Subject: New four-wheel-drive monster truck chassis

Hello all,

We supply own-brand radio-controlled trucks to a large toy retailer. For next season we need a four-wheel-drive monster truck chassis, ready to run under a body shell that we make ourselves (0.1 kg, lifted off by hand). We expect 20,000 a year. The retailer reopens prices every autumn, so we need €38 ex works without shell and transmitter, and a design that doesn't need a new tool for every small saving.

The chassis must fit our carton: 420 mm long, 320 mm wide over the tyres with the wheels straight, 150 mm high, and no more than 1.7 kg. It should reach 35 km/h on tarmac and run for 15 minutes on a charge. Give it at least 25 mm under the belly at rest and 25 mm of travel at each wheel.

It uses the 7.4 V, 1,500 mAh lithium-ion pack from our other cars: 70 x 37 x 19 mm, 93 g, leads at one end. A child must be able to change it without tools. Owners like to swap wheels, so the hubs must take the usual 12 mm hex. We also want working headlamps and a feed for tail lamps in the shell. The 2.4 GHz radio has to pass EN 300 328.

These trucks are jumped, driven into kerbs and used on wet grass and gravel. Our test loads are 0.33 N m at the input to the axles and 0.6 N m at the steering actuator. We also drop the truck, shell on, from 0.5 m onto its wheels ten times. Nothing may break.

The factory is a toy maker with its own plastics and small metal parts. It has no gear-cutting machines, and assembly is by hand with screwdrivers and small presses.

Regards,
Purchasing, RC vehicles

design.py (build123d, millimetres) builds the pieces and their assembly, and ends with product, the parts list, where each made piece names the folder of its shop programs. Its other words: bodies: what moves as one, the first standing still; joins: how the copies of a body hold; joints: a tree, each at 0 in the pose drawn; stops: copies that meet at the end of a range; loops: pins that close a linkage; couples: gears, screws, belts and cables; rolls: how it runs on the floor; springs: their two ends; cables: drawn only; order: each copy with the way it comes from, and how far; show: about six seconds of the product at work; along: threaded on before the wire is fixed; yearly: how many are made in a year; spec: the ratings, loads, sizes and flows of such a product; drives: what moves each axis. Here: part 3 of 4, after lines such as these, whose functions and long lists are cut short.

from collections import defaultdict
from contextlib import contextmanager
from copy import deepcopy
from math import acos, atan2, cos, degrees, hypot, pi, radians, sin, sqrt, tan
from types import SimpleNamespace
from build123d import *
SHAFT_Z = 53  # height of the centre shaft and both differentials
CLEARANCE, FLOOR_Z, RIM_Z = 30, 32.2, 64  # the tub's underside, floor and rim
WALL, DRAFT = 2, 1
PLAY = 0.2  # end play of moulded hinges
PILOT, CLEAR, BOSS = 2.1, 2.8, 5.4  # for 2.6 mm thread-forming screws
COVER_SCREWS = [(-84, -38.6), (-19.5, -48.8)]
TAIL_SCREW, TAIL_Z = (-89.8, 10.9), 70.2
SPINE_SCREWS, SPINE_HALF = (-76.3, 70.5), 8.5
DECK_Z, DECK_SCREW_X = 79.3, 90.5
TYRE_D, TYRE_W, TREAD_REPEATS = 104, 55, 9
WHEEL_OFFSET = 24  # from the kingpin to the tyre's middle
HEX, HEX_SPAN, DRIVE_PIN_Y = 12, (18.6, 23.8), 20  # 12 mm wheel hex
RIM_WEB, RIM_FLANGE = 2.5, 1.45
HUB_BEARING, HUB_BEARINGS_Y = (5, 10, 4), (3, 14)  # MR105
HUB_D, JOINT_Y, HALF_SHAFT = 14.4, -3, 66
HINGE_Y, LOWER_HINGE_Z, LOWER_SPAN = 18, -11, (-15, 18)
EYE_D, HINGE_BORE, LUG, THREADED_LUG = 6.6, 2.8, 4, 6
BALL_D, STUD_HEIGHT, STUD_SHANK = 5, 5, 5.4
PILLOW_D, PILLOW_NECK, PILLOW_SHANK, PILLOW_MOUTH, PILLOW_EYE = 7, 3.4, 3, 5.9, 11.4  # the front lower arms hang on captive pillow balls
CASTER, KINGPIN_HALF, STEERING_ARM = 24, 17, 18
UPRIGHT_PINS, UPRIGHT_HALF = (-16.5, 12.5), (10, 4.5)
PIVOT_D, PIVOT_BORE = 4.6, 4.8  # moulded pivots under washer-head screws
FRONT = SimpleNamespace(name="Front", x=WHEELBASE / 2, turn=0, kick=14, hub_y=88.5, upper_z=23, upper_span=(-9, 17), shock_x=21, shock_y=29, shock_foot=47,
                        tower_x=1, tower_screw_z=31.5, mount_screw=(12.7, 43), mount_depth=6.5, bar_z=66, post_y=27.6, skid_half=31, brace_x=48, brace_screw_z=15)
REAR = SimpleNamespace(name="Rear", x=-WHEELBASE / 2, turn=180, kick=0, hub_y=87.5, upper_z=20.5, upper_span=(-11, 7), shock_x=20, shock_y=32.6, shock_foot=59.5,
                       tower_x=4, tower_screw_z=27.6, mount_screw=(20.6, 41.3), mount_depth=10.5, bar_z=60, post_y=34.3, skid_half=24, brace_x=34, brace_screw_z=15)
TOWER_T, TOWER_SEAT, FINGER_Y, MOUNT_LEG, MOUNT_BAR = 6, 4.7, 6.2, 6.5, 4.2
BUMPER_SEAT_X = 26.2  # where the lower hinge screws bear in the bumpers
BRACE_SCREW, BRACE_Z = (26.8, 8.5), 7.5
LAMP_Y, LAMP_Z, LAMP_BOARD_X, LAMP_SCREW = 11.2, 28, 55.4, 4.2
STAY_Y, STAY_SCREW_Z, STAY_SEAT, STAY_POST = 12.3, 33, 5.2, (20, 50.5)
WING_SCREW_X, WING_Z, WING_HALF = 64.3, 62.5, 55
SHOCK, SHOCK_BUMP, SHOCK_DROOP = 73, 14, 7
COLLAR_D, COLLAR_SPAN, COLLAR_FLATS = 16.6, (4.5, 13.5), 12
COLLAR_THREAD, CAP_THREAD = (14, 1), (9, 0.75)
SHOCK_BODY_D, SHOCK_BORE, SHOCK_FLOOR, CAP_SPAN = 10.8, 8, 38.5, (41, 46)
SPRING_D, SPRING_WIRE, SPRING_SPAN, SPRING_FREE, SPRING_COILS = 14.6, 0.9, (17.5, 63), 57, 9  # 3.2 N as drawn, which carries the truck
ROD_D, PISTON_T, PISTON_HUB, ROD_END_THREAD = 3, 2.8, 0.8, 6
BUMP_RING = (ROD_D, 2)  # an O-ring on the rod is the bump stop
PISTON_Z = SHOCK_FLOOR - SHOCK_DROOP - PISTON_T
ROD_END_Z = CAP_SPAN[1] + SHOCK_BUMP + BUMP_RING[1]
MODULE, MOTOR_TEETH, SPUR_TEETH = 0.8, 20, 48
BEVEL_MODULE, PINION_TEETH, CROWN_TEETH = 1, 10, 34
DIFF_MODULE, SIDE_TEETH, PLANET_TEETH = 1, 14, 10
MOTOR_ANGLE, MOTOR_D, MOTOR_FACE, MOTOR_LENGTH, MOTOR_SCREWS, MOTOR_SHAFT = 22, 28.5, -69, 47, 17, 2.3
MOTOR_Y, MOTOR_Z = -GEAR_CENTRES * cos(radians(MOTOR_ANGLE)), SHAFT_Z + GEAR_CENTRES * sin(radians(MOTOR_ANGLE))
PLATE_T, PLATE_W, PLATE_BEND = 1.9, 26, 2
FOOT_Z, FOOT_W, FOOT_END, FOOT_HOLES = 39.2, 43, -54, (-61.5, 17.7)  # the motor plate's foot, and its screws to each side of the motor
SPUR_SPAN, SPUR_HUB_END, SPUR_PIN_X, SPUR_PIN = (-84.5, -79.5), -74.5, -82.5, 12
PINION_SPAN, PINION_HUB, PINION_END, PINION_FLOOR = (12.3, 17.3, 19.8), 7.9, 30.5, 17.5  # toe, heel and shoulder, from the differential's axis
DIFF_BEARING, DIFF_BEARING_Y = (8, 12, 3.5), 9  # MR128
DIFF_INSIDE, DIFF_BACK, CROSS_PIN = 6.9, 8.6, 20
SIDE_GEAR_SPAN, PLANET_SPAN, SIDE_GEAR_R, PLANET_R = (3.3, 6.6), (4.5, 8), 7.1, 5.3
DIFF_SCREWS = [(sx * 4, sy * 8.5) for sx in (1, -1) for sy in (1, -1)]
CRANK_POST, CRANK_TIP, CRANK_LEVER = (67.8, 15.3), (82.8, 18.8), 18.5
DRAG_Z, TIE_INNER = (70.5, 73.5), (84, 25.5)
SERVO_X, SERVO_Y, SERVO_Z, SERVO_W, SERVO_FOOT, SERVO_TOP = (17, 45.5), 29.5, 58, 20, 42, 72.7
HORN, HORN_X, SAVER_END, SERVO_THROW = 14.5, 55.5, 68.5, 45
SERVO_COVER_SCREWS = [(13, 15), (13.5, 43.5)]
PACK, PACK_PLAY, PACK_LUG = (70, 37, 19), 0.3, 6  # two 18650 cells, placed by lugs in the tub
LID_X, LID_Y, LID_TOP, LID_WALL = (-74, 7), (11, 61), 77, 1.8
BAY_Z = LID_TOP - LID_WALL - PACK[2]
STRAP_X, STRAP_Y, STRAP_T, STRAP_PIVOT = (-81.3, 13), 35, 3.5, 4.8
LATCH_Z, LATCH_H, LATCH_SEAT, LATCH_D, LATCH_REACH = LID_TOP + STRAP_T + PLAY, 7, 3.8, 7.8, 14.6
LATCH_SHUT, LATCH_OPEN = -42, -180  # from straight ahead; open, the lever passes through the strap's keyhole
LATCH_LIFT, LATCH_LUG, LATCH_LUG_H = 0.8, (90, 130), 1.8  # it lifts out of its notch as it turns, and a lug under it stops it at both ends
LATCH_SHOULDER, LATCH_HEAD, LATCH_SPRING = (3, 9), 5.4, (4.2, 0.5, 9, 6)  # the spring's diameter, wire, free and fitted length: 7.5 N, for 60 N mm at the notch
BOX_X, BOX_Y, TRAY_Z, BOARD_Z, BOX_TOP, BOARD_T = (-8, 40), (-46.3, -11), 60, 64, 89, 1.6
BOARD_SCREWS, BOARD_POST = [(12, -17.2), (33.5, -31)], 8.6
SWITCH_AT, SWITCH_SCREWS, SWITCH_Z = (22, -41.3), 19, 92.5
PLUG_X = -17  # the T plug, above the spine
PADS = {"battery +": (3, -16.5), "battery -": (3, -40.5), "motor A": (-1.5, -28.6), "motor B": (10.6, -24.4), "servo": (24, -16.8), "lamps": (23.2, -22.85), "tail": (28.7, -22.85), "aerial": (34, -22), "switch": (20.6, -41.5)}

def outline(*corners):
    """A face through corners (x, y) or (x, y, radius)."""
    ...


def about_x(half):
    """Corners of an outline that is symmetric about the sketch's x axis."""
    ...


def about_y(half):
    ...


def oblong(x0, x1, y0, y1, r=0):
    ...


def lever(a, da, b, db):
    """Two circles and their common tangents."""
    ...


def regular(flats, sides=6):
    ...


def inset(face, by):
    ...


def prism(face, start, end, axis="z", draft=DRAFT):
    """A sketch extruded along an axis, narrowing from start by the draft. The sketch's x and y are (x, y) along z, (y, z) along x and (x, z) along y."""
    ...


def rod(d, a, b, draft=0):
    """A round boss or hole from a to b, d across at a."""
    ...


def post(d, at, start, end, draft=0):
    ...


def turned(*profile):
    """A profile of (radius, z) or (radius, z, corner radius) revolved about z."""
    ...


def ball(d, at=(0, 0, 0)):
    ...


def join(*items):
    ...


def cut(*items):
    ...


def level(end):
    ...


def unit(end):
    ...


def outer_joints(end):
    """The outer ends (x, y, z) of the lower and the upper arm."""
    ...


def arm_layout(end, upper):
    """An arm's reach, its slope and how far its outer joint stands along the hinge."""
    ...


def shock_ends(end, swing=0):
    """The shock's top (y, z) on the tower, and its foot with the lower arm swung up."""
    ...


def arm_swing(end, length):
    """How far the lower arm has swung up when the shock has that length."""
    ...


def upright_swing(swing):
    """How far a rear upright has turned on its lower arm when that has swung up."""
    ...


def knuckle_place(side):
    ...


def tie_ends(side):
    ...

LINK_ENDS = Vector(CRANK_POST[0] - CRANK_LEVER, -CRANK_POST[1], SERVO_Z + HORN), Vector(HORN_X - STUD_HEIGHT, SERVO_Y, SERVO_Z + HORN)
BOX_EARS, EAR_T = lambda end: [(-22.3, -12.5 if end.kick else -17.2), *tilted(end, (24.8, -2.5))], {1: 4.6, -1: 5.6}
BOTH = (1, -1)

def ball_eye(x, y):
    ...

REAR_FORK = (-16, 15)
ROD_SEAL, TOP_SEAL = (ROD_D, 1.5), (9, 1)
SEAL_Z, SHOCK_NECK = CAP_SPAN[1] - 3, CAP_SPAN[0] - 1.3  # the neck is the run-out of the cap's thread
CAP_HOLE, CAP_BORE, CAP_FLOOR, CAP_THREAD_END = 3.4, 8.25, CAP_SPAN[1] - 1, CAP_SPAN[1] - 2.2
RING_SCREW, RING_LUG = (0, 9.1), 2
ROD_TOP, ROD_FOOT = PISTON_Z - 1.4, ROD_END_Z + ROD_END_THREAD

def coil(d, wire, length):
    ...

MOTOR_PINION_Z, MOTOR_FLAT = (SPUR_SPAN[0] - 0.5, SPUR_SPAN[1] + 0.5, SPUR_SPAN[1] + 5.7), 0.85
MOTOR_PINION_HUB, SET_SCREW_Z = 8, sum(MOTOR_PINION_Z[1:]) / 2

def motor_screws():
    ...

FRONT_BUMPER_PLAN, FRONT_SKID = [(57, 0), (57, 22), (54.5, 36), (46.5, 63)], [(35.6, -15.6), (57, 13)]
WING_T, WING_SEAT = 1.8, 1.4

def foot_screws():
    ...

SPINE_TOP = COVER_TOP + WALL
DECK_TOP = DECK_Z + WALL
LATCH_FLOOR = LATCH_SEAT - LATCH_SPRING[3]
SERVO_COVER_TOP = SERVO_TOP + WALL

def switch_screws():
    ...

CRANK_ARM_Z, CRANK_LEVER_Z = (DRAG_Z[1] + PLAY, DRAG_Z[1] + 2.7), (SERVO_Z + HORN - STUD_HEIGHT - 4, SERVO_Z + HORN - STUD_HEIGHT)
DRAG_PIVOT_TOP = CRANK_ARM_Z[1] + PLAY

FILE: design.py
def make_drag_link():
    (x, y), (tx, ty) = CRANK_TIP, TIE_INNER
    with BuildPart() as link:
        join(prism(outline(*about_x([(x - 2.6, 12, 5), (x - 3.6, y, 5), (tx - 3.4, ty + 3.4, 3.1), (tx + 3.4, ty + 3.4, 3.1), (x + 3.6, y, 5), (x + 2.6, 12, 5)])), *DRAG_Z, draft=0.6))
        for s in BOTH:
            join(post(PIVOT_D, (x, s * y), DRAG_Z[1], DRAG_PIVOT_TOP), post(5.2, (tx, s * ty), DRAG_Z[1], DRAG_Z[0] + 5.5))
            cut(post(PILOT, (x, s * y), 65, 80), post(PILOT, (tx, s * ty), 65, 80))
    return link.part


def link_shank(length, sleeve):
    """The round shank of a moulded link along x, which swells between the sleeves of its eyes."""
    half = [(3.1, 1.7), (6.5, 2.8), (sleeve, 2.8), (sleeve, 2.2)]
    profile = [(0, 3.1), *[(r, x) for x, r in half], (3.2, length / 2, 300), *[(r, length - x) for x, r in reversed(half)], (0, length - 3.1)]
    return Rot(0, 90, 0) * turned(*profile)


def make_tie_rod():
    inner, outer = tie_ends(1)
    length = (outer - inner).length
    with BuildPart() as tie:
        join(link_shank(length, 12))
        ball_eye(0, 0)
        ball_eye(length, 0)
    return tie.part


LINK_END, LINK_ROD = 14, 32


def make_link_end():
    """A ball eye with a shank along x, for a threaded rod."""
    with BuildPart() as link:
        join(Rot(0, 90, 0) * turned((0, 3.1), (1.7, 3.1), (2.4, 5), (2.4, LINK_END), (0, LINK_END)))
        cut(rod(PILOT, (5.5, 0, 0), (LINK_END, 0, 0)))
        ball_eye(0, 0)
    return link.part


# The saver's ramps run right across its face. They give at 0.3 N m, pass 0.4 N m at 45 degrees and push the horn back from there
SAVER_D, SAVER_RAMP, SAVER_SPAN, SAVER_APEX, SAVER_LIFT = 14, 40, (47.2, 48.3, 53), 53.6, 4.5  # the hub's back, valleys and ridge
SAVER_BOSS, SAVER_SPRING_X, SAVER_POST = 8.4, 54.5, (2.6, 4, 16)
SAVER_SPRING = (8.4, 1.1, 19.5)  # diameter, wire and free length: 35 N as fitted
SERVO_SHAFT, SERVO_TAP = (5.9, 25, 51), 8  # diameter, teeth and end of the standard 25-tooth servo spline


def spline(play=0):
    d, teeth, _ = SERVO_SHAFT
    return outline(*[((d / 2 + play - 0.3 * (k % 2)) * cos(pi * k / teeth), (d / 2 + play - 0.3 * (k % 2)) * sin(pi * k / teeth)) for k in range(2 * teeth)])


def saver_cam(top):
    """All that lies under both ramps, up to a height; z runs along the servo's shaft."""
    (back, valley, _), run = SAVER_SPAN, lambda z: (SAVER_APEX - z) / tan(radians(SAVER_RAMP))
    return prism(outline(*about_y([(SAVER_D, back), (SAVER_D, valley), (run(valley), valley), (run(top), top)])), -SAVER_D, SAVER_D, "y", 0)


def saver_groove():
    top = SAVER_SPAN[2] + PLAY
    return [saver_cam(top), post(SAVER_BOSS + 0.3, (0, 0), top, SAVER_SPAN[0], -DRAFT)]


def make_saver_hub():
    (back, _, ridge), end, seat = SAVER_SPAN, SERVO_SHAFT[2], SAVER_END - SAVER_POST[2]
    with BuildPart() as hub:
        join(post(SAVER_D, (0, 0), back, ridge, 0.6) & saver_cam(ridge), post(SAVER_BOSS, (0, 0), back, ridge, DRAFT))
        cut(prism(spline(0.02), end, back, draft=0), post(2.7, (0, 0), end, ridge), post(SAVER_POST[1] + 0.05, (0, 0), seat, ridge))
    return hub.part


def make_servo_horn():
    outer, wire, _ = SAVER_SPRING
    with BuildPart() as horn:
        join(post(SAVER_D, (0, 0), HORN_X, SAVER_SPAN[1] + 0.3, 0.6), post(outer + 2.8, (0, 0), HORN_X, HORN_X + 4.5, DRAFT))
        join(prism(lever((0, 0), 10.4, (0, HORN), 6.2), HORN_X, HORN_X + 2.5, draft=0), post(BOSS, (0, HORN), HORN_X, HORN_X + 4.5, DRAFT))
        cut(saver_groove(), post(outer + 0.3, (0, 0), SAVER_SPRING_X, SAVER_END, -0.6))
        join(post(outer - 2 * wire - 0.2, (0, 0), SAVER_SPRING_X, SAVER_END - SAVER_LIFT, 0.6))
        cut(post(SAVER_POST[1] + 0.1, (0, 0), 50, SAVER_END), post(PILOT, (0, HORN), 50, 65))
    return horn.part


def make_saver_spring():
    return coil(*SAVER_SPRING[:2], SAVER_END - SAVER_SPRING_X)


# ---------------------------------------------------------------- bought parts
def cross_recess(top, size):
    return [prism(oblong(-a, a, -b, b), top + 0.1, top - size * 0.5, draft=0) for a, b in ((size * 0.55, size * 0.11), (size * 0.11, size * 0.55))]


def pan_screw(d, length, flange=0, point=0.8):
    """A cross-recessed pan head on z = 0, with a washer face if flange is given."""
    r, high = 0.945 * d, 0.83 * d
    head = [(flange / 2, 0), (flange / 2, 0.6), (r * 0.9, 0.6), (r * 0.9, high, 0.45 * d)] if flange else [(r, 0), (r, high, 0.42 * d)]
    with BuildPart() as screw:
        join(turned((0, -length), (d * (0.1 if point > 0.5 else 0.38), -length), (d / 2, point * d - length), (d / 2, 0), *head, (0, high)))
        cut(cross_recess(high, d))
    return screw.part


def shoulder_screw():
    d, length = LATCH_SHOULDER
    with BuildPart() as screw:
        join(pan_screw(2.6, length + 6, flange=LATCH_HEAD), post(d, (0, 0), 0, -length))
    return screw.part


def flat_screw(d, length, head):
    with BuildPart() as screw:
        join(turned((0, -length), (d * 0.2, -length), (d / 2, 0.6 * d - length), (d / 2, (d - head) / 2), (head / 2, 0), (0, 0)))
        cut(cross_recess(0, d * 0.9))
    return screw.part


def ball_stud():
    with BuildPart() as stud:
        join(ball(BALL_D), post(2.6, (0, 0), 0, -STUD_HEIGHT - STUD_SHANK), prism(regular(4.5), -STUD_HEIGHT, -STUD_HEIGHT + 1.1, draft=0))
        cut(post(6, (0, 0), 2.2, 3), prism(regular(1.5), 1, 3, draft=0))
    return stud.part


def pillow_ball():
    with BuildPart() as stud:
        join(ball(PILLOW_D), post(PILLOW_NECK, (0, 0), 0, -STUD_HEIGHT), post(PILLOW_SHANK, (0, 0), 0, -STUD_HEIGHT - STUD_SHANK))
        cut(post(PILLOW_D, (0, 0), 2.9, 4), prism(regular(2), 0.5, 4, draft=0))
    return stud.part


def link_rod():
    with BuildPart() as stud:
        join(post(2.5, (0, 0), 0, -LINK_ROD))
    return stud.part


def tube(bore, d, length):
    with BuildPart() as ring:
        join(post(d, (0, 0), 0, length))
        cut(post(bore, (0, 0), 0, length))
    return ring.part


def inner_ring(size):
    return tube(size[0], size[0] + 1.3, size[2])


def outer_ring(size):
    with BuildPart() as ring:
        join(turned((size[0] / 2 + 0.7, 0.25), (size[1] / 2 - 0.55, 0.25), (size[1] / 2 - 0.55, 0), (size[1] / 2, 0), (size[1] / 2, size[2]), (size[1] / 2 - 0.55, size[2]), (size[1] / 2 - 0.55, size[2] - 0.25), (size[0] / 2 + 0.7, size[2] - 0.25)))
    return ring.part


def dowel(d, length):
    with BuildPart() as pin:
        join(turned((0, 0), (d * 0.4, 0), (d / 2, d * 0.1), (d / 2, length - d * 0.1), (d * 0.4, length), (0, length)))
    return pin.part


def e_clip(groove, d, thick):
    with BuildPart() as clip:
        join(tube(groove, d, thick))
        cut(prism(oblong(0, d, -groove * 0.42, groove * 0.42), 0, thick, draft=0))
    return clip.part


def lock_nut():
    with BuildPart() as nut:
        join(prism(regular(7), 0, 3.2, draft=0), turned((0, 3.2), (3.3, 3.2), (3.3, 4.5), (2.8, 5), (0, 5)))
        cut(post(4, (0, 0), 0, 5))
    return nut.part


def set_screw():
    with BuildPart() as screw:
        join(turned((0, -3), (1.15, -3), (1.5, -2.64), (1.5, 0), (0, 0)))
        cut(prism(regular(1.5), -1.2, 0, draft=0))
    return screw.part


def o_ring(bore, cord):
    with BuildPart() as ring:
        Torus((bore + cord) / 2, cord / 2)
    return ring.part


def motor_can():
    """z runs from the mounting face toward the brushes."""
    r = MOTOR_D / 2
    with BuildPart() as can:
        join(turned((0, -2.5), (5, -2.5), (5, 0), (r, 0, 1.2), (r, MOTOR_LENGTH), (r - 0.8, MOTOR_LENGTH), (r - 0.8, MOTOR_LENGTH + 5), (0, MOTOR_LENGTH + 5)))
        cut(post(MOTOR_SHAFT + 0.06, (0, 0), -3, MOTOR_LENGTH + 3.1), post(21, (0, 0), 4, MOTOR_LENGTH - 4), [post(2.5, (0, s * MOTOR_SCREWS / 2), 0, 4) for s in BOTH])
        cut([Rot(0, 0, a) * prism(outline((-0.9, 18), (0.9, 18), (0.9, 26, 3), (-0.2, 28.5), (-1.8, 28.5), (-0.9, 26, 3)), 9, r + 1, "y", 0) for a in (11, -32, 191, 148)])  # cooling slots
    return can.part


def motor_suppressor():
    with BuildPart() as board:
        join(post(MOTOR_D - 2, (0, 0), MOTOR_LENGTH + 5, MOTOR_LENGTH + 7))
    return board.part


def motor_rotor():
    end = MOTOR_PINION_Z[0] - MOTOR_FACE
    with BuildPart() as rotor:
        join(post(MOTOR_SHAFT, (0, 0), end, MOTOR_LENGTH + 3), post(20, (0, 0), 4.2, MOTOR_LENGTH - 4.2))
        cut(prism(oblong(-2, 2, MOTOR_FLAT, 2), end, -3.5, draft=0))
    return rotor.part


def servo_case():
    with BuildPart() as case:
        join(prism(oblong(*SERVO_X, SERVO_Y - SERVO_W / 2, SERVO_Y + SERVO_W / 2, 1), SERVO_FOOT, SERVO_TOP, draft=0), rod(11, (SERVO_X[1], SERVO_Y, SERVO_Z), (SERVO_X[1] + 1.5, SERVO_Y, SERVO_Z)))
        cut(rod(SERVO_SHAFT[0] + 0.06, (SERVO_X[1] - 6, SERVO_Y, SERVO_Z), (50, SERVO_Y, SERVO_Z)), rod(9.2, (SERVO_X[1] - 6, SERVO_Y, SERVO_Z), (SERVO_X[1] - 3.9, SERVO_Y, SERVO_Z)))
    return case.part


def servo_shaft():
    d, _, end = SERVO_SHAFT
    with BuildPart() as shaft:
        join(post(d, (0, 0), SERVO_X[1] - 5.9, SERVO_X[1] + 1.6), post(9, (0, 0), SERVO_X[1] - 5.9, SERVO_X[1] - 4), prism(spline(), SERVO_X[1] + 1.6, end, draft=0))
        cut(post(2.5, (0, 0), end - SERVO_TAP, end))
    return shaft.part


def battery_pack():
    with BuildPart() as pack:
        join(prism(oblong(-PACK[1] / 2, PACK[1] / 2, 0, PACK[2], 4), -PACK[0] / 2, PACK[0] / 2, "x", 0))
    return pack.part


SWITCH_TRAVEL = 3


def switch_body():
    with BuildPart() as switch:
        join(prism(oblong(-12.4, 12.4, -2.9, 2.9, 1.6), 0, 0.6, draft=0), prism(oblong(-6, 6, -2.6, 2.6), -6, 0, draft=0), [prism(oblong(-6.5, 6.5, s * 2.5, s * 3.1), 0, 1.2, draft=0) for s in BOTH])
        cut([post(2.3, (s * SWITCH_SCREWS / 2, 0), 0, 1) for s in BOTH], prism(oblong(-3.5, 3.5 + SWITCH_TRAVEL - 1.5, -2.05, 2.05), -2, 1, draft=0), prism(oblong(-3.5, 3.5 + SWITCH_TRAVEL - 1.5, -2.35, 2.35), -3.05, -1.95, draft=0))
    return switch.part


def switch_slider():
    with BuildPart() as slider:
        join(prism(oblong(-3.5, 2, -2, 2), -2, 3, draft=0), prism(oblong(-3.5, 2, -2.3, 2.3), -3, -2, draft=0))
        cut([prism(oblong(x, x + 0.5, -3, 3), 2.7, 3, draft=0) for x in (-2.6, -1, 0.6)])
    return slider.part


PLUG, PLUG_GRIP, TIE_T = (20, 13, 7.5), 4.2, 0.9  # a mated T plug, how far behind its middle the truck's half is tied, and the strap of a cable tie


def t_plug():
    with BuildPart() as plug:
        join(prism(oblong(-PLUG[1] / 2, PLUG[1] / 2, 0, PLUG[2], 0.8), -PLUG[0] / 2, PLUG[0] / 2, "x", 0))
        cut([prism(oblong(x, x + 0.6, -7, 7), PLUG[2] - 0.5, PLUG[2], draft=0) for x in (-7.5, -5.5, -2.3, 5, 7)], prism(oblong(-PLUG_GRIP - 1.4, -PLUG_GRIP + 1.4, -7, 7), 0, TIE_T + 0.8, draft=0) - prism(oblong(-PLUG[1] / 2, PLUG[1] / 2, TIE_T, PLUG[2], 0.8), -PLUG_GRIP - 2, -PLUG_GRIP + 2, "x", 0))
    return plug.part


LAMP_PLUG = (7, 5, 3.6)


def lamp_plug():
    with BuildPart() as plug:
        join(prism(oblong(-LAMP_PLUG[1] / 2, LAMP_PLUG[1] / 2, 0, LAMP_PLUG[2], 0.4), 0, -LAMP_PLUG[0], "x", 0))
        cut([rod(0.9, (-LAMP_PLUG[0], s, LAMP_PLUG[2] / 2), (-3, s, LAMP_PLUG[2] / 2)) for s in BOTH])
    return plug.part


BULLET_D, BULLET_L = 6, 58


def bullet_connector():
    with BuildPart() as bullet:
        join(turned((0, 0), (2.3, 0), (2.3, 9), (BULLET_D / 2, 11), (BULLET_D / 2, BULLET_L - 14), (2.5, BULLET_L - 12), (2.5, BULLET_L), (0, BULLET_L)))
    return bullet.part


def cable_tie(loop, head):
    """A strap round an outline (y, z), with its head at one point."""
    with BuildPart() as tie:
        join(prism(inset(loop, -TIE_T), -1.25, 1.25, "x", 0), prism(oblong(head[0] - 2.2, head[0] + 2.2, head[1], head[1] + 3.6, 0.5), -2.2, 2.2, "x", 0))
        cut(prism(loop, -3, 3, "x", 0))
    return tie.part


# ---------------------------------------------------------------- where each copy sits, in the order of assembly
PLACES, BODIES, ORDER = defaultdict(list), defaultdict(list, frame=[]), [[]]
JOINS, JOINTS, LOOPS, COUPLES, STOPS, SPRINGS, WHEELS = [], [], [], [], [], [], []
HOME = Location()

X, Y, Z = Vector(1, 0, 0), Vector(0, 1, 0), Vector(0, 0, 1)


def facing(origin, z, x=None):
    return Location(Plane(origin, x_dir=x, z_dir=z))


def point(frame, *p):
    return list((frame * Pos(*p)).position)


def heading(frame, way):
    return list((frame * Pos(way)).position - frame.position)


def fit(piece, at, way=Z, travel=25, body="frame", path=None, **step):
    """Places a copy, which comes in from way (in its own frame), and gives its name."""
    PLACES[piece].append(at)
    name = f"{piece}-{len(PLACES[piece])}"
    BODIES[body].append(name)
    move = {"path": [heading(at, leg) for leg in path]} if path else {"from": heading(at, way), "travel": travel} if ORDER[-1] else {}
    ORDER[-1].append({"put": [name], **move, **step})
    return name


@contextmanager
def aside(name, way, travel, then=None):
    """What is built aside, and then put in as one; then is a second move, on the way out."""
    ORDER.append([])
    yield
    steps = ORDER.pop()
    move = {"path": [list(travel * way), list(then)]} if then else {"from": list(way), "travel": travel}
    ORDER[-1] += [{"group": name, "steps": steps}, {"put": ["@" + name], **move}]


def screw(kind, frame, at, out, body="frame", travel=18):
    return fit(kind, frame * facing(at, out), Z, travel, body)


def bearing(size, at, way, fixed, turning, travel=15):
    outer, inner = fit(f"{size} bearing outer", at, way, travel, fixed), fit(f"{size} bearing inner", at, way, travel, turning)
    ORDER[-1].pop()
    ORDER[-1][-1]["put"].append(inner)
    return outer, inner


def joint(name, kind, on, moves, at, axis, **more):
    JOINTS.append({"name": name, "type": kind, "on": on, "moves": moves, "at": list(at), "axis": list(axis), **more})


def loop(a, b, at, axis, **more):
    LOOPS.append({"between": [a, b], "at": list(at), "axis": list(axis), **more})


def gears(follows, drive, ratio, *between):
    COUPLES.append({"follows": follows, "drive": drive, "ratio": ratio, "between": list(between)})


def corner_name(end, s):
    return f"{end.name.lower()} {'left' if (s > 0) == (end is FRONT) else 'right'}"


def output(end, s, hub):
    """A bearing, cup, shim, side gear and clip on one hub of a differential."""
    case, body, at = f"{end.name.lower()} differential", corner_name(end, s) + " cup", level(end) * facing((0, 0, 0), s * Y, X)
    JOINS.append([bearing("Differential", at * Pos(0, 0, DIFF_BEARING_Y), Z, "frame", case)[1], hub, "press"])
    fit("Output cup", at, Z, 20, body)
    fit("Shim", at * Pos(0, 0, SIDE_GEAR_SPAN[1]), -Z, 20, body)
    gear = fit("Side gear", at, -Z, 20, body)
    fit("E-clip 2.3", at * Pos(0, 0, SIDE_GEAR_SPAN[0] - 0.65) * Rot(0, 0, 180), body=body, path=[-3.6 * X, -15 * Z])
    joint(body, "hinge", case, body, at.position, Y)
    return gear


def differential(end, pinion, way):
    name, frame = f"{end.name.lower()} differential", level(end)
    with aside(name, heading(frame, way), 45):
        case = fit("Differential case", frame * facing((0, 0, 0), Y, X), body=name)
        sides = {1: output(end, 1, case)}
        planets = [fit("Planet gear", frame * facing((0, 0, 0), s * X, Z), s * Y, 20, f"{name} planet {k}") for k, s in enumerate(BOTH, 1)]
        fit("Cross pin", frame * facing((-CROSS_PIN / 2, 0, 0), X), Z, 25, name)
        with aside(name + " crown", heading(frame, -Y), 20):
            at = frame * facing((0, 0, 0), -Y, X)
            crown = fit("Crown wheel", at, body=name)
            sides[-1] = output(end, -1, crown)
        for x, y in DIFF_SCREWS:
            screw("Countersunk screw 2x8", at, (x, y, DIFF_BACK), Z, name, 25)
    joint(name, "hinge", "frame", name, frame.position, Y)
    gears(name, "drive", PINION_TEETH / CROWN_TEETH, crown, pinion)
    left = 1 if end is FRONT else -1
    for k, s in enumerate(BOTH, 1):
        joint(f"{name} planet {k}", "hinge", name, f"{name} planet {k}", point(frame, s * 5, 0, 0), heading(frame, s * X))
        gears(f"{name} planet {k}", corner_name(end, left) + " cup", -SIDE_TEETH / PLANET_TEETH, planets[k - 1], sides[left])
    gears(corner_name(end, -left) + " cup", f"{name} planet 1", PLANET_TEETH / SIDE_TEETH, sides[-left], planets[0])


TO_MOTOR = Vector(0, MOTOR_Y, MOTOR_Z - SHAFT_Z).normalized()


def bevel_pinion(end):
    seat = level(end) * facing((0, 0, 0), -X, Z)
    with aside(end.name.lower() + " pinion", heading(seat, -Z), 15):
        pinion = fit("Bevel pinion", seat, body="centre shaft")
        JOINS.append([bearing("Differential", seat * Pos(0, 0, PINION_SPAN[2]), Z, "frame", "centre shaft")[1], pinion, "press"])
    return pinion


def drive_train():
    at, pinions = facing((0, 0, SHAFT_Z), X, Z), {}
    with aside("drive train", Z, 60):
        fit("Centre shaft", at, body="centre shaft")
        pinions[REAR.name] = bevel_pinion(REAR)
        fit("Spur pin", at * facing((-SPUR_PIN / 2, 0, SPUR_PIN_X), X), Z, 14, "centre shaft")
        spur = fit("Spur gear", at, Z, 180, "centre shaft")
        fit("E-clip 3.2", at * Pos(0, 0, SPUR_HUB_END + 0.05), -X, 8, "centre shaft")
        pinions[FRONT.name] = bevel_pinion(FRONT)
        for end, halves in ((FRONT, ("left", "right")), (REAR, ("right", "left"))):
            fit(f"{end.name} gearbox {halves[0]}", level(end), Y, 30)
            differential(end, pinions[end.name], -Y)
            fit(f"{end.name} gearbox {halves[1]}", level(end), -Y, 30)
            for x, z in BOX_EARS(end):
                screw("Screw 2.6x10", level(end), (x, EAR_T[1], z), Y)
    joint("drive", "hinge", "frame", "centre shaft", at.position, -X)
    return spur


def corner(end, s):
    name, frame = corner_name(end, s), unit(end)
    hub, wheel, lower, upper = (f"{name} {part}" for part in ("hub", "wheel", "lower arm", "upper arm"))
    axle = level(end) * facing((0, s * end.hub_y, TYRE_D / 2 - SHAFT_Z), s * Y, X)
    arms = [frame * Pos(0, s * HINGE_Y, z) * Rot(90 - s * (90 - arm_layout(end, k)[1]), 0, 0) for k, z in enumerate((LOWER_HINGE_Z, end.upper_z))]
    rise = SHAFT_Z - TYRE_D / 2
    shaft = level(end) * facing((0, s * (end.hub_y + JOINT_Y), -rise), (0, -s * sqrt(HALF_SHAFT**2 - rise**2), rise), X)
    with aside(name + " corner", heading(frame, s * Y), 30):
        if end is FRONT:
            at = knuckle_place(s)
            carrier = fit("Left knuckle" if s > 0 else "Right knuckle", at, body=hub)
            for x in (0, -STEERING_ARM):
                screw("Ball stud", at, (x, 0, KINGPIN_HALF), Z, hub, 10)
        else:
            at = level(end) * Pos(0, s * end.hub_y, -rise) * Rot(0, 0, 90 - 90 * s)
            carrier = fit("Rear upright", at, body=hub)
        for y, way in zip(HUB_BEARINGS_Y, (-Z, Z)):
            JOINS.append([bearing("Hub", axle * Pos(0, 0, y), way, hub, wheel)[0], carrier, "press"])
        with aside(name + " shaft", heading(axle, -Z), 40):
            rod_copy = fit("Half shaft", shaft, body=name + " half shaft")
            JOINS.append([fit("Pin 2x10", shaft * facing((-5, 0, HALF_SHAFT), X), Z, 12, name + " half shaft"), rod_copy, "press"])
            fit("Joint barrel", shaft * facing((0, 0, 0), Y, X), Z, 10, name + " barrel")
            stub = fit("Stub axle", axle, Z, 12, wheel)
            JOINS.append([fit("Pin 2x10", axle * facing((-5, 0, JOINT_Y), X), Z, 14, wheel), stub, "press"])
        fit("Pin 2x10", axle * facing((-5, 0, DRIVE_PIN_Y), X), Z, 12, wheel)
        fit("Wheel hex", axle, Z, 18, wheel)
        if end is FRONT:
            with aside(lower, heading(at, -Z), 12):
                arm = fit(f"Front lower arm {name.split()[1]}", arms[0], body=lower)
                JOINS.append([arm, screw("Pillow ball", at, (0, 0, -KINGPIN_HALF), -Z, hub, 15), "snap"])
            fit("Front upper arm", arms[1], Vector(heading(arms[1].inverse(), Vector(heading(at, Z)))), 12, upper)
            inner, outer = tie_ends(s)
            across = (outer - inner).normalized()
            lean = Z + Vector(heading(at, Z))
            tie = facing(inner, lean - across * lean.dot(across), across)
            fit("Tie rod", tie, Z, 10, name + " tie rod")
        else:
            for place, piece, body in zip(arms, ("Rear lower arm", "Rear upper arm"), (lower, upper)):
                fit(piece, place, Vector(heading(place.inverse(), Vector(heading(axle, -Z)))), 12, body)
            screw("Hinge screw 31", arms[0], (REAR_FORK[1], arm_layout(end, 0)[0], 0), X, lower, 35)
            screw("Hinge screw 18", at, (UPRIGHT_HALF[1] + PLAY + 3.3, 0, UPRIGHT_PINS[1]), X, hub, 20)
    pin, tips = heading(frame, s * X), [point(frame, tip.X, s * tip.Y, tip.Z) for tip in outer_joints(end)]
    travel = [round(arm_swing(end, length), 2) for length in (SHOCK + SHOCK_DROOP, SHOCK - SHOCK_BUMP)]
    joint(name + " suspension", "hinge", "frame", lower, arms[0].position, pin, range=travel, lifted=True)
    joint(upper, "hinge", "frame", upper, arms[1].position, pin)
    if end is FRONT:  # the eyes that close these loops snap over their studs like the others
        joint(name + " kingpin", "ball", lower, hub, tips[0], heading(at, Z), range={"tilt": [-25, 25], "lean": [-25, 25], "turn": [-30, 30]})
        loop(upper, hub, tips[1], heading(at, Z), type="ball")
        joint(name + " tie rod", "ball", "drag link", name + " tie rod", inner, Z, range=[-32, 32])
        loop(name + " tie rod", hub, outer, heading(at, Z), type="ball")
    else:
        joint(hub, "hinge", lower, hub, tips[0], pin, range=[round(upright_swing(a), 2) for a in reversed(travel)], lifted=True)
        loop(upper, hub, tips[1], pin)
    joint(wheel, "hinge", hub, wheel, point(axle, 0, 0, sum(HUB_BEARINGS_Y) / 2 + 2), Y)
    joint(name + " barrel", "hinge", wheel, name + " barrel", shaft.position, X)
    joint(name + " half shaft", "hinge", name + " barrel", name + " half shaft", shaft.position, heading(shaft, Y))
    for side in BOTH:  # the inner pin slides and rocks in both slots of the cup
        loop(name + " cup", name + " half shaft", point(shaft, side * 0.15, 0, HALF_SHAFT), X, type="slot", along=list(Y))
    return axle


def shock(end, s):
    name, frame = corner_name(end, s), unit(end)
    (ty, tz), (fy, fz) = shock_ends(end)
    at, body, plunger = frame * facing((end.shock_x, s * ty, tz), (0, s * (fy - ty), fz - tz), X), name + " shock", name + " shock rod"
    stud = screw("Ball stud", frame, (end.shock_x, s * ty, tz), X, travel=10)
    with aside(body, heading(frame, X), 12):
        barrel = fit("Shock body", at, body=body)
        ring = fit("Preload ring", at * Rot(0, 0, -90), Z, 35, body)
        screw("Screw 1.7x6", at * Rot(0, 0, -90), (RING_LUG, RING_SCREW[1], (COLLAR_SPAN[1] + SPRING_SPAN[0]) / 2), X, body, 8)
        fit("Rod seal", at * Pos(0, 0, SEAL_Z + 0.85), Z, 8, body)
        cap = fit("Shock cap", at, Z, 10, body)
        with aside(plunger, heading(at, -Z), 65):
            fit("Shock rod", at, body=plunger)
            piston = fit("Shock piston", at * Pos(0, 0, PISTON_Z), -Z, 8, plunger)
            fit("E-clip 1.9", at * Pos(0, 0, PISTON_Z - 0.55), -X, 6, plunger)
        fit("Eye seal", at * Pos(0, 0, COLLAR_SPAN[0] + 2.5 + 0.4 * TOP_SEAL[1]), -Z, 8, body)  # 1.2 ml of silicone oil goes in here, under an air cushion
        JOINS.append([fit("Shock eye", at, -Z, 8, body), stud, "snap"])
        fit("Shock collar", at, -Z, 20, body)
        spring = fit("Shock spring", at * Pos(0, 0, SPRING_SPAN[0]), Z, 55, body)
        rubber = fit("Bump ring", at * Pos(0, 0, ROD_END_Z - BUMP_RING[1] / 2), Z, 10, plunger)
        fit("Shock foot", at, Z, 12, plunger)
    screw("Washer-head screw 2.6x8", at, (2.2, 0, SHOCK), X, name + " lower arm", 10)
    JOINS.append([ring, barrel, "clamp"])
    joint(body, "hinge", "frame", body, at.position, heading(frame, s * X))  # a ball, which the foot's pivot keeps in one plane
    joint(plunger, "slide", body, plunger, point(at, 0, 0, SHOCK_FLOOR), heading(at, Z), range=[-SHOCK_BUMP, SHOCK_DROOP])
    loop(name + " lower arm", plunger, point(at, 0, 0, SHOCK), heading(frame, X))
    STOPS.extend([{"joint": plunger, "at": -SHOCK_BUMP, "between": [rubber, cap]}, {"joint": plunger, "at": SHOCK_DROOP, "between": [piston, barrel]}])
    SPRINGS.append({"copy": spring, "from": [body, point(at, 0, 0, SPRING_SPAN[0])], "to": [plunger, point(at, 0, 0, SPRING_SPAN[1])]})


def motor(spur):
    can = facing((MOTOR_FACE, MOTOR_Y, MOTOR_Z), X, Y)
    turning = facing((0, MOTOR_Y, MOTOR_Z), X, TO_MOTOR) * Rot(0, 0, (180 + (90 - MOTOR_ANGLE) * SPUR_TEETH) % 360 / MOTOR_TEETH)
    with aside("motor", X, 17, then=45 * Z):  # it is lowered ahead of the gear case, and slid back into mesh
        fit("Motor can", can)
        ORDER[-1][0]["put"] += [fit("Motor suppressor", can), fit("Motor rotor", turning * Pos(0, 0, MOTOR_FACE), body="motor")]
        del ORDER[-1][1:]
        fit("Motor plate", can * Pos(0, 0, -PLATE_T), -Z, 35)
        for s in BOTH:
            screw("Machine screw M2.5x5", can, (0, s * MOTOR_SCREWS / 2, -PLATE_T), -Z)
        pinion = fit("Motor pinion", turning, -Z, 15, "motor")
        screw("Set screw", turning, (0, MOTOR_FLAT + 3, SET_SCREW_Z), Y, "motor", 6)
    for at in motor_screws():
        screw("Screw 2.6x8", HOME, (*at, FOOT_Z + PLATE_T), Z, travel=45)
    joint("motor", "hinge", "frame", "motor", can.position, -X)
    gears("motor", "drive", -SPUR_TEETH / MOTOR_TEETH, pinion, spur)


def motor_cover():
    fit("Motor cover", HOME, Z, 30)
    for at, kind in zip(COVER_SCREWS, ("Black screw 2.6x8", "Screw 2.6x8")):
        screw(kind, HOME, (*at, RIM_Z + WALL), Z)
    for s in BOTH:
        screw("Screw 2.6x8", HOME, (TAIL_SCREW[0], s * TAIL_SCREW[1], TAIL_Z + WALL), Z)


def steering():
    with aside("steering rack", Z, 40):
        fit("Drag link", HOME, body="drag link")
        for k, (s, side) in enumerate(zip(BOTH, ("left", "right")), 1):
            JOINS.append([f"Tie rod-{k}", screw("Ball stud", HOME, tie_ends(s)[0], -Z, "drag link", 10), "snap"])
            fit(f"{side.capitalize()} crank", Pos(CRANK_POST[0], s * CRANK_POST[1]), Z, 10, side + " crank")
            screw("Washer-head screw 2.6x6", HOME, (CRANK_TIP[0], s * CRANK_TIP[1], DRAG_PIVOT_TOP), Z, "drag link")
            joint(side + " crank", "hinge", "frame", side + " crank", (CRANK_POST[0], s * CRANK_POST[1], 70), Z)
        screw("Ball stud", HOME, LINK_ENDS[0], Z, "right crank", 10)
    for s in BOTH:
        fit("Crank post", Pos(CRANK_POST[0], s * CRANK_POST[1], DECK_TOP + 0.2 - CRANK_POST_L), Z, 32)
    joint("drag link", "hinge", "right crank", "drag link", (CRANK_TIP[0], -CRANK_TIP[1], sum(CRANK_ARM_Z) / 2), Z)
    loop("left crank", "drag link", (*CRANK_TIP, sum(CRANK_ARM_Z) / 2), Z)
    at = facing((0, SERVO_Y, SERVO_Z), X, Y)
    with aside("servo", Z, 45):
        fit("Servo case", HOME)
        ORDER[-1][0]["put"].append(fit("Servo shaft", at, body="servo horn"))
        ORDER[-1].pop()
        with aside("servo saver", X, 12):
            fit("Servo horn", at, body="servo horn")
            stud = screw("Ball stud", HOME, LINK_ENDS[1], -X, "servo horn", 10)
            across = (LINK_ENDS[1] - LINK_ENDS[0]).normalized()
            JOINS.append([fit("Link end", facing(LINK_ENDS[1], Z.cross(across), -across), Z, 8, "servo link"), stud, "snap"])
            fit("Link rod", facing((LINK_ENDS[0] + LINK_ENDS[1] - across * LINK_ROD) / 2, -across), Z, 10, "servo link")
            fit("Link end", facing(LINK_ENDS[0], Z, across), -X, 10, "servo link")
            fit("Saver hub", at, -Z, 16, "servo horn")
            fit("Saver post", at * Pos(0, 0, SAVER_END - SAVER_POST[2]), Z, 18, "servo horn")
            spring = fit("Saver spring", at * Pos(0, 0, SAVER_SPRING_X), Z, 18, "servo horn")
        fit("Saver washer", at * Pos(0, 0, SAVER_END), Z, 6, "servo horn")
        screw("Machine screw M2.5x25", at, (0, 0, SAVER_END + 0.8), Z, "servo horn", 27)
    joint("steering", "hinge", "frame", "servo horn", point(at, 0, 0, SERVO_X[1]), X, range=[-SERVO_THROW, SERVO_THROW])
    joint("servo link", "ball", "servo horn", "servo link", LINK_ENDS[1], X, range=[-50, 50])
    loop("servo link", "right crank", LINK_ENDS[0], Z, type="ball")  # snapped on like the other end
    SPRINGS.append({"copy": spring, "from": ["servo horn", point(at, 0, 0, SAVER_SPRING_X)], "to": ["servo horn", point(at, 0, 0, SAVER_END)]})
    fit("Servo cover", HOME, Z, 15)
    for place in SERVO_COVER_SCREWS:
        screw("Screw 2.6x8", HOME, (*place, SERVO_COVER_TOP), Z)


CRANK_POST_L = 28
SWITCH = Pos(*SWITCH_AT, SWITCH_Z)


def electronics():
    fit("Electronics tray", HOME, Z, 35)
    fit("Main board", Pos(0, 0, BOARD_Z), Z, 30)
    with aside("electronics cover", Z, 30):
        fit("Electronics cover", HOME)
        fit("Switch body", SWITCH, Z, 12)
        slider = fit("Switch slider", SWITCH, body="switch")
        ORDER[-1].pop()
        ORDER[-1][-1]["put"].append(slider)
        for at in switch_screws():
            screw("Screw 2.2x6.5", HOME, (*at, SWITCH_Z + 0.6), Z)
    for at in BOARD_SCREWS:
        screw("Screw 2.6x14", HOME, (*at, TRAY_Z - WALL), -Z, travel=45)
    joint("power switch", "slide", "frame", "switch", SWITCH.position, X, range=[0, SWITCH_TRAVEL], holds_by=["Switch body-1", slider])
    STOPS.extend({"joint": "power switch", "at": at, "between": [slider, "Switch body-1"]} for at in (0, SWITCH_TRAVEL))


def superstructure(end):
    frame, (leg_y, leg_z) = unit(end), end.mount_screw
    with aside(end.name.lower() + " tower", heading(frame, Z), 40):
        fit(f"{end.name} tower", frame)
        fit(f"{end.name} body mount", frame, -X, 10)
        for s in BOTH:
            screw("Screw 2.6x12" if end is FRONT else "Screw 2.6x16", frame, (end.tower_x - end.mount_depth, s * leg_y, leg_z), -X)
    for s in BOTH:
        screw("Screw 2.6x10", frame, (end.tower_x + TOWER_SEAT, s * FINGER_Y, end.tower_screw_z), X, travel=16)


def wing():
    frame = unit(REAR)
    fit("Wing stay", frame, X, 60)
    fit("Wing", frame, Z, 15)
    for s in BOTH:
        screw("Screw 2.6x12", frame, (REAR.tower_x, s * STAY_Y, STAY_SCREW_Z), -X, travel=14)
        screw("Screw 2.2x6.5", frame, (STAY_POST[0], s * STAY_Y, STAY_POST[1]), Z)  # only parked in its post
        screw("Screw 2.2x6.5", frame, (WING_SCREW_X, s * STAY_Y, WING_Z + WING_SEAT), Z)


def bumper(end):
    frame = unit(end)
    with aside(end.name.lower() + " bumper", heading(frame, X), 30):
        fit(f"{end.name} bumper", frame)
        if end is FRONT:
            fit("Lamp board", frame * facing((LAMP_BOARD_X, 0, LAMP_Z), X, Y), -Z, 12)
            for s in BOTH:
                fit("Lamp housing", frame * facing((FRONT_BUMPER_PLAN[0][0] + WALL, s * LAMP_Y, LAMP_Z), X, Y), Z, 12)
                for k in BOTH:
                    screw("Screw 1.7x8", frame, (LAMP_BOARD_X, s * LAMP_Y + k * LAMP_SCREW, LAMP_Z), -X, travel=10)
        fit(f"{end.name} brace", frame, -X, 15)
        for s in BOTH:
            screw("Black screw 2.6x8", frame, (end.brace_x - 0.4, s * BRACE_SCREW[1], end.brace_screw_z), -X, travel=10)
    for s in BOTH:
        screw("Hinge screw 47", frame, (BUMPER_SEAT_X, s * HINGE_Y, LOWER_HINGE_Z), X, travel=50)
        screw("Black screw 2.2x6.5", frame, (BRACE_SCREW[0], s * BRACE_SCREW[1], BRACE_Z + WALL), Z, travel=8)


def battery():
    fit("Battery pack", Pos(sum(LID_X) / 2, sum(LID_Y) / 2, BAY_Z), Z, 30)
    fit("Battery lid", HOME, Z, 30)
    strap = fit("Battery strap", Pos(0, STRAP_Y), Z, 10)
    screw("Washer-head screw 2.6x10", HOME, (STRAP_X[0], STRAP_Y, LATCH_Z), Z)
    at, name, turn = Pos(STRAP_X[1], STRAP_Y, LATCH_Z), "battery latch", [LATCH_OPEN - LATCH_SHUT, 0]
    latch = fit("Battery latch", at * Rot(0, 0, LATCH_SHUT), Z, 10, name)
    spring = fit("Latch spring", at * Pos(0, 0, LATCH_FLOOR), Z, 12)
    head = screw("Shoulder screw", at, (0, 0, LATCH_SEAT), Z, travel=25)
    joint(name, "turn-slide", "frame", name, at.position, Z, range={"slide": [0, LATCH_LIFT], "turn": turn}, after={name + ".slide": LATCH_LIFT - 0.1}, holds_by=[strap, latch])
    STOPS.extend([*[{"joint": name + ".turn", "at": angle, "between": [latch, "Servo cover-1"]} for angle in turn],
                  {"joint": name + ".slide", "at": 0, "between": [latch, strap]}, {"joint": name + ".slide", "at": LATCH_LIFT, "between": [latch, head]}])
    SPRINGS.append({"copy": spring, "from": [name, point(at, 0, 0, LATCH_FLOOR)], "to": ["frame", point(at, 0, 0, LATCH_SEAT)]})


BUNDLE, PLUG_Y = Pos(PLUG_X, 0, SPINE_TOP + 1.3) * Rot(0, 0, 7), 2.2
BULLETS = [(-16, -1.5, PLUG[2] + BULLET_D / 2), (-25, PLUG_Y - (PLUG[1] + BULLET_D) / 2, 8.5)]
LEAD_TIE = Pos(45, 2, SPINE_TOP + 1.3 + 0.9)
TAIL_PLUG = Pos(REAR.x - 15, 0, SHAFT_Z + 21)
LEAD_LOOP = (-11, 4.5, 0, 6, 2)


def bundle_loop():
    """What the tie goes round, seen along the plug: circles (y, z, radius) and their common tangents."""
    edge, r = PLUG[1] / 2 - 0.8, 0.8
    circles = [(PLUG_Y - edge, TIE_T + r, r), (PLUG_Y + edge, TIE_T + r, r), (PLUG_Y + edge, PLUG[2] - r, r), *[(y, z, BULLET_D / 2) for _, y, z in BULLETS]]
    normals = [atan2(b[1] - a[1], b[0] - a[0]) - acos((a[2] - b[2]) / hypot(b[0] - a[0], b[1] - a[1])) for a, b in zip(circles, circles[1:] + circles[:1])]
    corners = []
    for (y, z, r), before, after in zip(circles, normals[-1:] + normals, normals):
        half = (after - before) % (2 * pi) / 2
        corners.append((y + r / cos(half) * cos(before + half), z + r / cos(half) * sin(before + half), r))
    return outline(*corners)


def lay_out():
    fit("Tub", HOME)
    spur = drive_train()
    for at in foot_screws():
        screw("Countersunk screw 2.6x8", HOME, at, -Z, travel=12)
    motor(spur)
    axles = {}
    for end in (FRONT, REAR):
        for s in BOTH:
            axles[corner_name(end, s)] = corner(end, s)
            screw("Hinge screw 36" if end is FRONT else "Hinge screw 28", unit(end), (end.upper_span[1] + PLAY + LUG - 0.2, s * HINGE_Y, end.upper_z), X, travel=40)
        bumper(end)
    motor_cover()
    steering()
    electronics()
    fit("Spine", HOME, Z, 15)
    screw("Black screw 2.6x8", HOME, (SPINE_SCREWS[0], 0, SPINE_TOP), Z)
    fit("Front deck", HOME, Z, 10)
    for at in ((SPINE_SCREWS[1], 0), (DECK_SCREW_X, FINGER_Y), (DECK_SCREW_X, -FINGER_Y)):
        screw("Screw 2.6x8", HOME, (*at, DECK_TOP), Z, travel=10)
    for end in (FRONT, REAR):
        superstructure(end)
        for s in BOTH:
            shock(end, s)
    wing()
    for k, (name, axle) in enumerate(axles.items()):
        at = axle * Pos(0, 0, WHEEL_OFFSET)
        with aside(name + " wheel", heading(axle, Z), 45):
            rim = fit("Rim", at, body=name + " wheel")
            fit("Tyre foam", at, Z, 55, name + " wheel")
            tyre = fit("Tyre", at * Rot(0, 0, 17 * k), Z, 60, name + " wheel")
        fit("Wheel nut", axle * Pos(0, 0, HEX_SPAN[1] + RIM_WEB), Z, 35, name + " wheel")
        JOINS.append([tyre, rim, "glue"])
        WHEELS.append([name + " wheel", tyre])
    battery()
    with aside("plugs", Z, 20):
        plugs = [fit("T plug", BUNDLE * Pos(PLUG_GRIP, PLUG_Y)), *[fit("Bullet connector", BUNDLE * facing(at, X, Y), -X, 12) for at in BULLETS]]
        tie = fit("Plug tie", BUNDLE, in_place="tied")
    JOINS.extend([*[[tie, plug, "tie"] for plug in plugs], [plugs[0], "Spine-1", "rests"]])  # its stiff leads keep the bundle there
    fit("Lead tie", LEAD_TIE, in_place="tied")
    fit("Lamp plug", TAIL_PLUG, Z, 8)


lay_out()


# ---------------------------------------------------------------- the product's pieces
def thread(male, d, pitch, start, end):
    return {"male": male, "d": d, "pitch": pitch, "from": list(start), "to": list(end)}


def forming(name, d, start, end, finish="zinc steel", **more):
    """A bought fastener that forms its own thread between two depths."""
    return {"bought": name, "material": "steel", "finish": finish, "threads": [thread(True, d, -round(0.42 * d, 1), (0, 0, -start), (0, 0, -end))], **more}


NYLON, FILLED, STEEL, ALLOY, BRIGHT, BLUE = "PA6", "PA6-GF30", "free-cutting steel 11SMnPb30", "alloy steel 42CrMo4", "nickel", "#1467d6 anodised aluminium"
MADE = {
    NYLON: ["Tub", "Motor cover", "Spine", "Front deck", "Servo cover", "Battery strap", "Battery latch", "Front lower arm left", "Front lower arm right", "Front upper arm", "Rear lower arm", "Rear upper arm", "Tie rod", "Link end", "Rim",
            "Front body mount", "Rear body mount", "Front brace", "Rear brace", "Wing stay", "Shock eye", "Shock body", "Shock foot", "Preload ring"],
    FILLED: ["Front gearbox left", "Front gearbox right", "Rear gearbox left", "Rear gearbox right", "Front tower", "Rear tower", "Left knuckle", "Right knuckle", "Rear upright", "Wheel hex", "Left crank", "Right crank",
             "Drag link", "Servo horn", "Differential case"],
    "PP": ["Front bumper", "Rear bumper", "Wing"],
    "ABS": ["Battery lid", "Electronics tray", "Electronics cover", "Lamp housing"],
    "acetal (POM)": ["Spur gear", "Shock piston", "Saver hub"],
    "rubber NR": ["Tyre"],
    "foam": ["Tyre foam"],
    "zinc": ["Crown wheel", "Bevel pinion", "Side gear", "Planet gear"],
    "sintered steel": ["Motor pinion"],
    STEEL: ["Centre shaft", "Output cup", "Half shaft"],
    ALLOY: ["Stub axle"],
    "cold-heading steel C10C": ["Joint barrel"],
    "stainless steel 303": ["Shock rod"],
    "aluminium 6061-T6": ["Shock collar", "Shock cap"],
    "aluminium 5052-H32": ["Motor plate"],
    "spring steel": ["Shock spring", "Saver spring", "Latch spring"],
    "FR4": ["Main board", "Lamp board"],
}
FINISH = {"rubber NR": "#242322 rubber", "foam": "#4a4a4c plastic", "zinc": "zinc", "sintered steel": "steel", STEEL: BRIGHT, ALLOY: BRIGHT, "cold-heading steel C10C": BRIGHT, "stainless steel 303": "stainless steel", "aluminium 6061-T6": BLUE, "aluminium 5052-H32": "aluminium",
          "spring steel": BRIGHT, "FR4": "green plastic"}
PIECES = {name: {"folder": name.lower().replace(" ", "_"), "material": material, "finish": FINISH.get(material, "#1d1d1f plastic")} for material, names in MADE.items() for name in names}
COLLAR_RUN, CAP_RUN = ((0, 0, COLLAR_SPAN[0] + 4.5), (0, 0, COLLAR_SPAN[1])), ((0, 0, CAP_SPAN[0]), (0, 0, CAP_THREAD_END))
ROD_RUN = (0, 0, ROD_END_Z), (0, 0, ROD_FOOT)
for name, threads in {
    "Shock body": [thread(True, *COLLAR_THREAD, *COLLAR_RUN), thread(True, *CAP_THREAD, *CAP_RUN)],
    "Shock collar": [thread(False, *COLLAR_THREAD, *COLLAR_RUN)],
    "Shock cap": [thread(False, *CAP_THREAD, *CAP_RUN)],
    "Shock rod": [thread(True, ROD_D, 0.5, *ROD_RUN)],
    "Shock foot": [thread(False, ROD_D, 0.5, *ROD_RUN)],
}.items():
    PIECES[name]["threads"] = threads

MOTOR_NAME = "390 brushed DC motor 7.4 V, 17000 rpm, 25 mNm at 7 A, with suppressor"
SERVO_NAME = "five-wire steering servo 0.6 N m, 7.4 V 1.5 A, 25-tooth spline"
SWITCH_NAME = "panel slide switch 0.5 A, screws 19 apart"
PIECES |= {
    **{f"Screw {size}": {"bought": f"TAPPING {size}", "finish": BRIGHT} for size in ("2.6x8", "2.6x10", "2.6x12", "2.6x14", "2.6x16", "2.2x6.5", "1.7x6", "1.7x8")},
    **{f"Black screw {size}": {"bought": f"TAPPING {size}", "finish": "blackened steel"} for size in ("2.2x6.5", "2.6x8")},
    **{f"Washer-head screw 2.6x{n}": forming(f"washer-head thread-forming screw 2.6 x {n}", 2.6, 0, n, BRIGHT if n > 6 else "blackened steel") for n in (6, 8, 10)},
    **{f"Hinge screw {n}": forming(f"hinge screw 2.6 x {n}, plain shank with a thread-forming end", 2.6, n - 6, n, BRIGHT) for n in (18, 28, 31, 36, 47)},
    "Countersunk screw 2.6x8": forming("countersunk thread-forming screw 2.6 x 8", 2.6, 1.3, 8),
    "Countersunk screw 2x8": forming("countersunk thread-forming screw 2 x 8", 2, 1.1, 8),
    "Shoulder screw": forming("washer-head shoulder screw 3 x 9 with a 2.6 x 6 thread-forming end", 2.6, LATCH_SHOULDER[1], LATCH_SHOULDER[1] + 6, BRIGHT),
    "Ball stud": forming("ball stud 5 mm with a 2.6 thread-forming shank", 2.6, STUD_HEIGHT, STUD_HEIGHT + STUD_SHANK, BRIGHT),
    "Pillow ball": forming("pillow ball 7 mm with a 3 mm thread-forming shank", PILLOW_SHANK, STUD_HEIGHT, STUD_HEIGHT + STUD_SHANK, BRIGHT),
    "Link rod": forming(f"threaded rod M2.5 x {LINK_ROD}", 2.5, 0, LINK_ROD, "blackened steel"),
    # The machine screws and the set screw have a locking patch
    "Machine screw M2.5x5": {"bought": "ISO7045 M2.5x5"},
    "Machine screw M2.5x25": {"bought": "ISO7045 M2.5x25", "finish": BRIGHT},
    "Saver post": {"bought": "spacer sleeve 2.6 x 4 x 16", "material": "brass", "finish": BRIGHT},
    "Shim": {"bought": "shim ring DIN 988 5 x 10 x 0.2", "material": "steel", "finish": "steel"},
    "Saver washer": {"bought": "large washer DIN 9021 for M2.5", "material": "steel", "finish": BRIGHT},
    "Set screw": {"bought": "ISO4026 M3x3"},
    "Wheel nut": {"bought": "ISO10511 M4"},
    "Pin 2x10": {"bought": "ISO2338 2x10"},
    "Spur pin": {"bought": f"ISO2338 2x{SPUR_PIN}"},
    "Cross pin": {"bought": f"ISO2338 2x{CROSS_PIN}"},
    "Crank post": {"bought": f"ISO2338 3x{CRANK_POST_L}"},
    **{f"E-clip {d}": {"bought": f"DIN6799 {d}"} for d in (1.9, 2.3, 3.2)},
    **{name: {"bought": f"ORING {bore}x{cord}", "material": "rubber NBR"} for name, (bore, cord) in (("Rod seal", ROD_SEAL), ("Eye seal", TOP_SEAL), ("Bump ring", BUMP_RING))},
    **{f"Hub bearing {ring}": {"bought": "ball bearing MR105ZZ 5x10x4", "material": "steel", "finish": "steel"} for ring in ("outer", "inner")},
    **{f"Differential bearing {ring}": {"bought": "ball bearing MR128ZZ 8x12x3.5", "material": "steel", "finish": "steel"} for ring in ("outer", "inner")},
    "Motor can": {"bought": MOTOR_NAME, "material": "steel", "finish": "zinc steel", "grams": 70, "threads": [thread(False, 2.5, 0.45, (0, s * MOTOR_SCREWS / 2, 0), (0, s * MOTOR_SCREWS / 2, 4)) for s in BOTH]},
    "Motor suppressor": {"bought": MOTOR_NAME, "material": "FR4", "finish": "#c9a53a plastic", "grams": 2},
    "Motor rotor": {"bought": MOTOR_NAME, "material": "steel", "finish": "blackened steel", "grams": 38},
    "Servo case": {"bought": SERVO_NAME, "material": "ABS", "finish": "#1d1d1f plastic", "grams": 33},
    "Servo shaft": {"bought": SERVO_NAME, "material": "brass", "finish": "brass", "grams": 3, "threads": [thread(False, 2.5, 0.45, (0, 0, SERVO_SHAFT[2]), (0, 0, SERVO_SHAFT[2] - SERVO_TAP))]},
    "Battery pack": {"bought": "Li-ion battery pack 7.4 V 1500 mAh 15C with protection board and thermistor", "material": "PVC", "finish": "#1757c4 plastic", "grams": 93},
    "Switch body": {"bought": SWITCH_NAME, "material": "steel", "finish": BRIGHT, "grams": 1.5},
    "Switch slider": {"bought": SWITCH_NAME, "material": "PA6", "finish": "#e8481c plastic", "grams": 0.2},
    "T plug": {"bought": "T plug and socket, mated, 25 A", "material": "PA6", "finish": "#8e1c28 plastic", "grams": 4},
    "Bullet connector": {"bought": "4 mm bullet connector pair in clear sleeves, 20 A", "material": "PVC", "finish": "#ddd3c4 plastic", "grams": 2.5},
    "Lamp plug": {"bought": "two-pin socket of 2 mm pitch for the body's tail lamps, 1 A", "material": "PA6", "finish": "#1d1d1f plastic", "grams": 0.2},
    "Plug tie": {"bought": "cable tie 2.5 x 100", "material": "PA6", "finish": "white plastic", "flexible": True},
    "Lead tie": {"bought": "cable tie 2.5 x 60", "material": "PA6", "finish": "white plastic", "flexible": True},
}
PIECES["Output cup"]["finish"], PIECES["Lamp board"]["finish"] = "blackened steel", "#b8962e plastic"


def lead(d, colour, *points):
    """A wire through points on the frame."""
    p = [Vector(*q) for q in points]
    return {"d": d, "finish": colour + " plastic", "through": [["frame", list(q), list((p[min(k + 1, len(p) - 1)] - p[max(k - 1, 0)]).normalized())] for k, q in enumerate(p)]}


def pad(name, pin=0, pitch=2, above=0):
    return PADS[name][0] + pin * pitch, PADS[name][1], BOARD_Z + BOARD_T + above


def bullet_end(k, front, beyond=0):
    return point(BUNDLE, BULLETS[k][0] + (BULLET_L + beyond if front else -beyond), *BULLETS[k][1:])


def plug_end(way, pole, beyond=0):
    return point(BUNDLE, PLUG_GRIP + way * (PLUG[0] / 2 + beyond), PLUG_Y + pole * 3, PLUG[2] / 2)


def motor_tab(side, beyond=0):
    return MOTOR_FACE + MOTOR_LENGTH + 7 + beyond, MOTOR_Y + side * 5, MOTOR_Z + 9 + beyond * 0.8


RED, BLACK, PACK_END = "#e8392b", "#161616", (sum(LID_X) + PACK[0]) / 2
SERVO_CORES = ["#f2c21a", "#f2c21a", RED, "#f1eee6", "#e07a1c"]
SERVO_ROUTE = [(28, 45, 69), (30, 43.5, 77), (34, 30, 78), (38, 14, 80), (45, 3.5, 82.5), (55, 0.5, 84), (64, 5, 86.5), (62, 13, 87.5), (54, 9, 86), (45, 0.8, 82.8), (36, -1.5, 87), (31.5, -10, 93), (29, -16.5, 88)]
HEAD_ROUTE = [(27, -19, 89), (34, -12, 92), (39, -4, 85), (45, -2.4, 81), (58, -3.5, 84), (76, -11, 85), (92, -15.5, 85),
              *[point(unit(FRONT), *p) for p in ((-4, -18, 30), (8, -16.5, 29), (19, -9, 28), (24.8, -2, 19), (25.8, 0, 11), (31, 0, 8.8), (42, 0, 7.5), (49.5, 0, 5.6), (54, 0, 12), (55.7, 0, 19.5), (54, 0, 24))]]
TAIL_ROUTE = [(26, -17, 89), (21, -10, 91.5), (10, -6.8, 86), (-12, -5.8, 84.5), (-45, -10, 81.2), (-64, -8, 80.5), (-84, 2.5, 83), (-99, 10, 89), (-108, 9, 93.5), (-118, 3, 93), (-123.8, 0, 88.5), (-123.6, 0, 80), (-124, 0, 76.6)]
SWITCH_ROUTE = [(21, -37, 76), (23, -29, 72), (26, -25.5, 76), (26, -28, 82), (24, -34, 81), (21.5, -39.5, 81.5)]
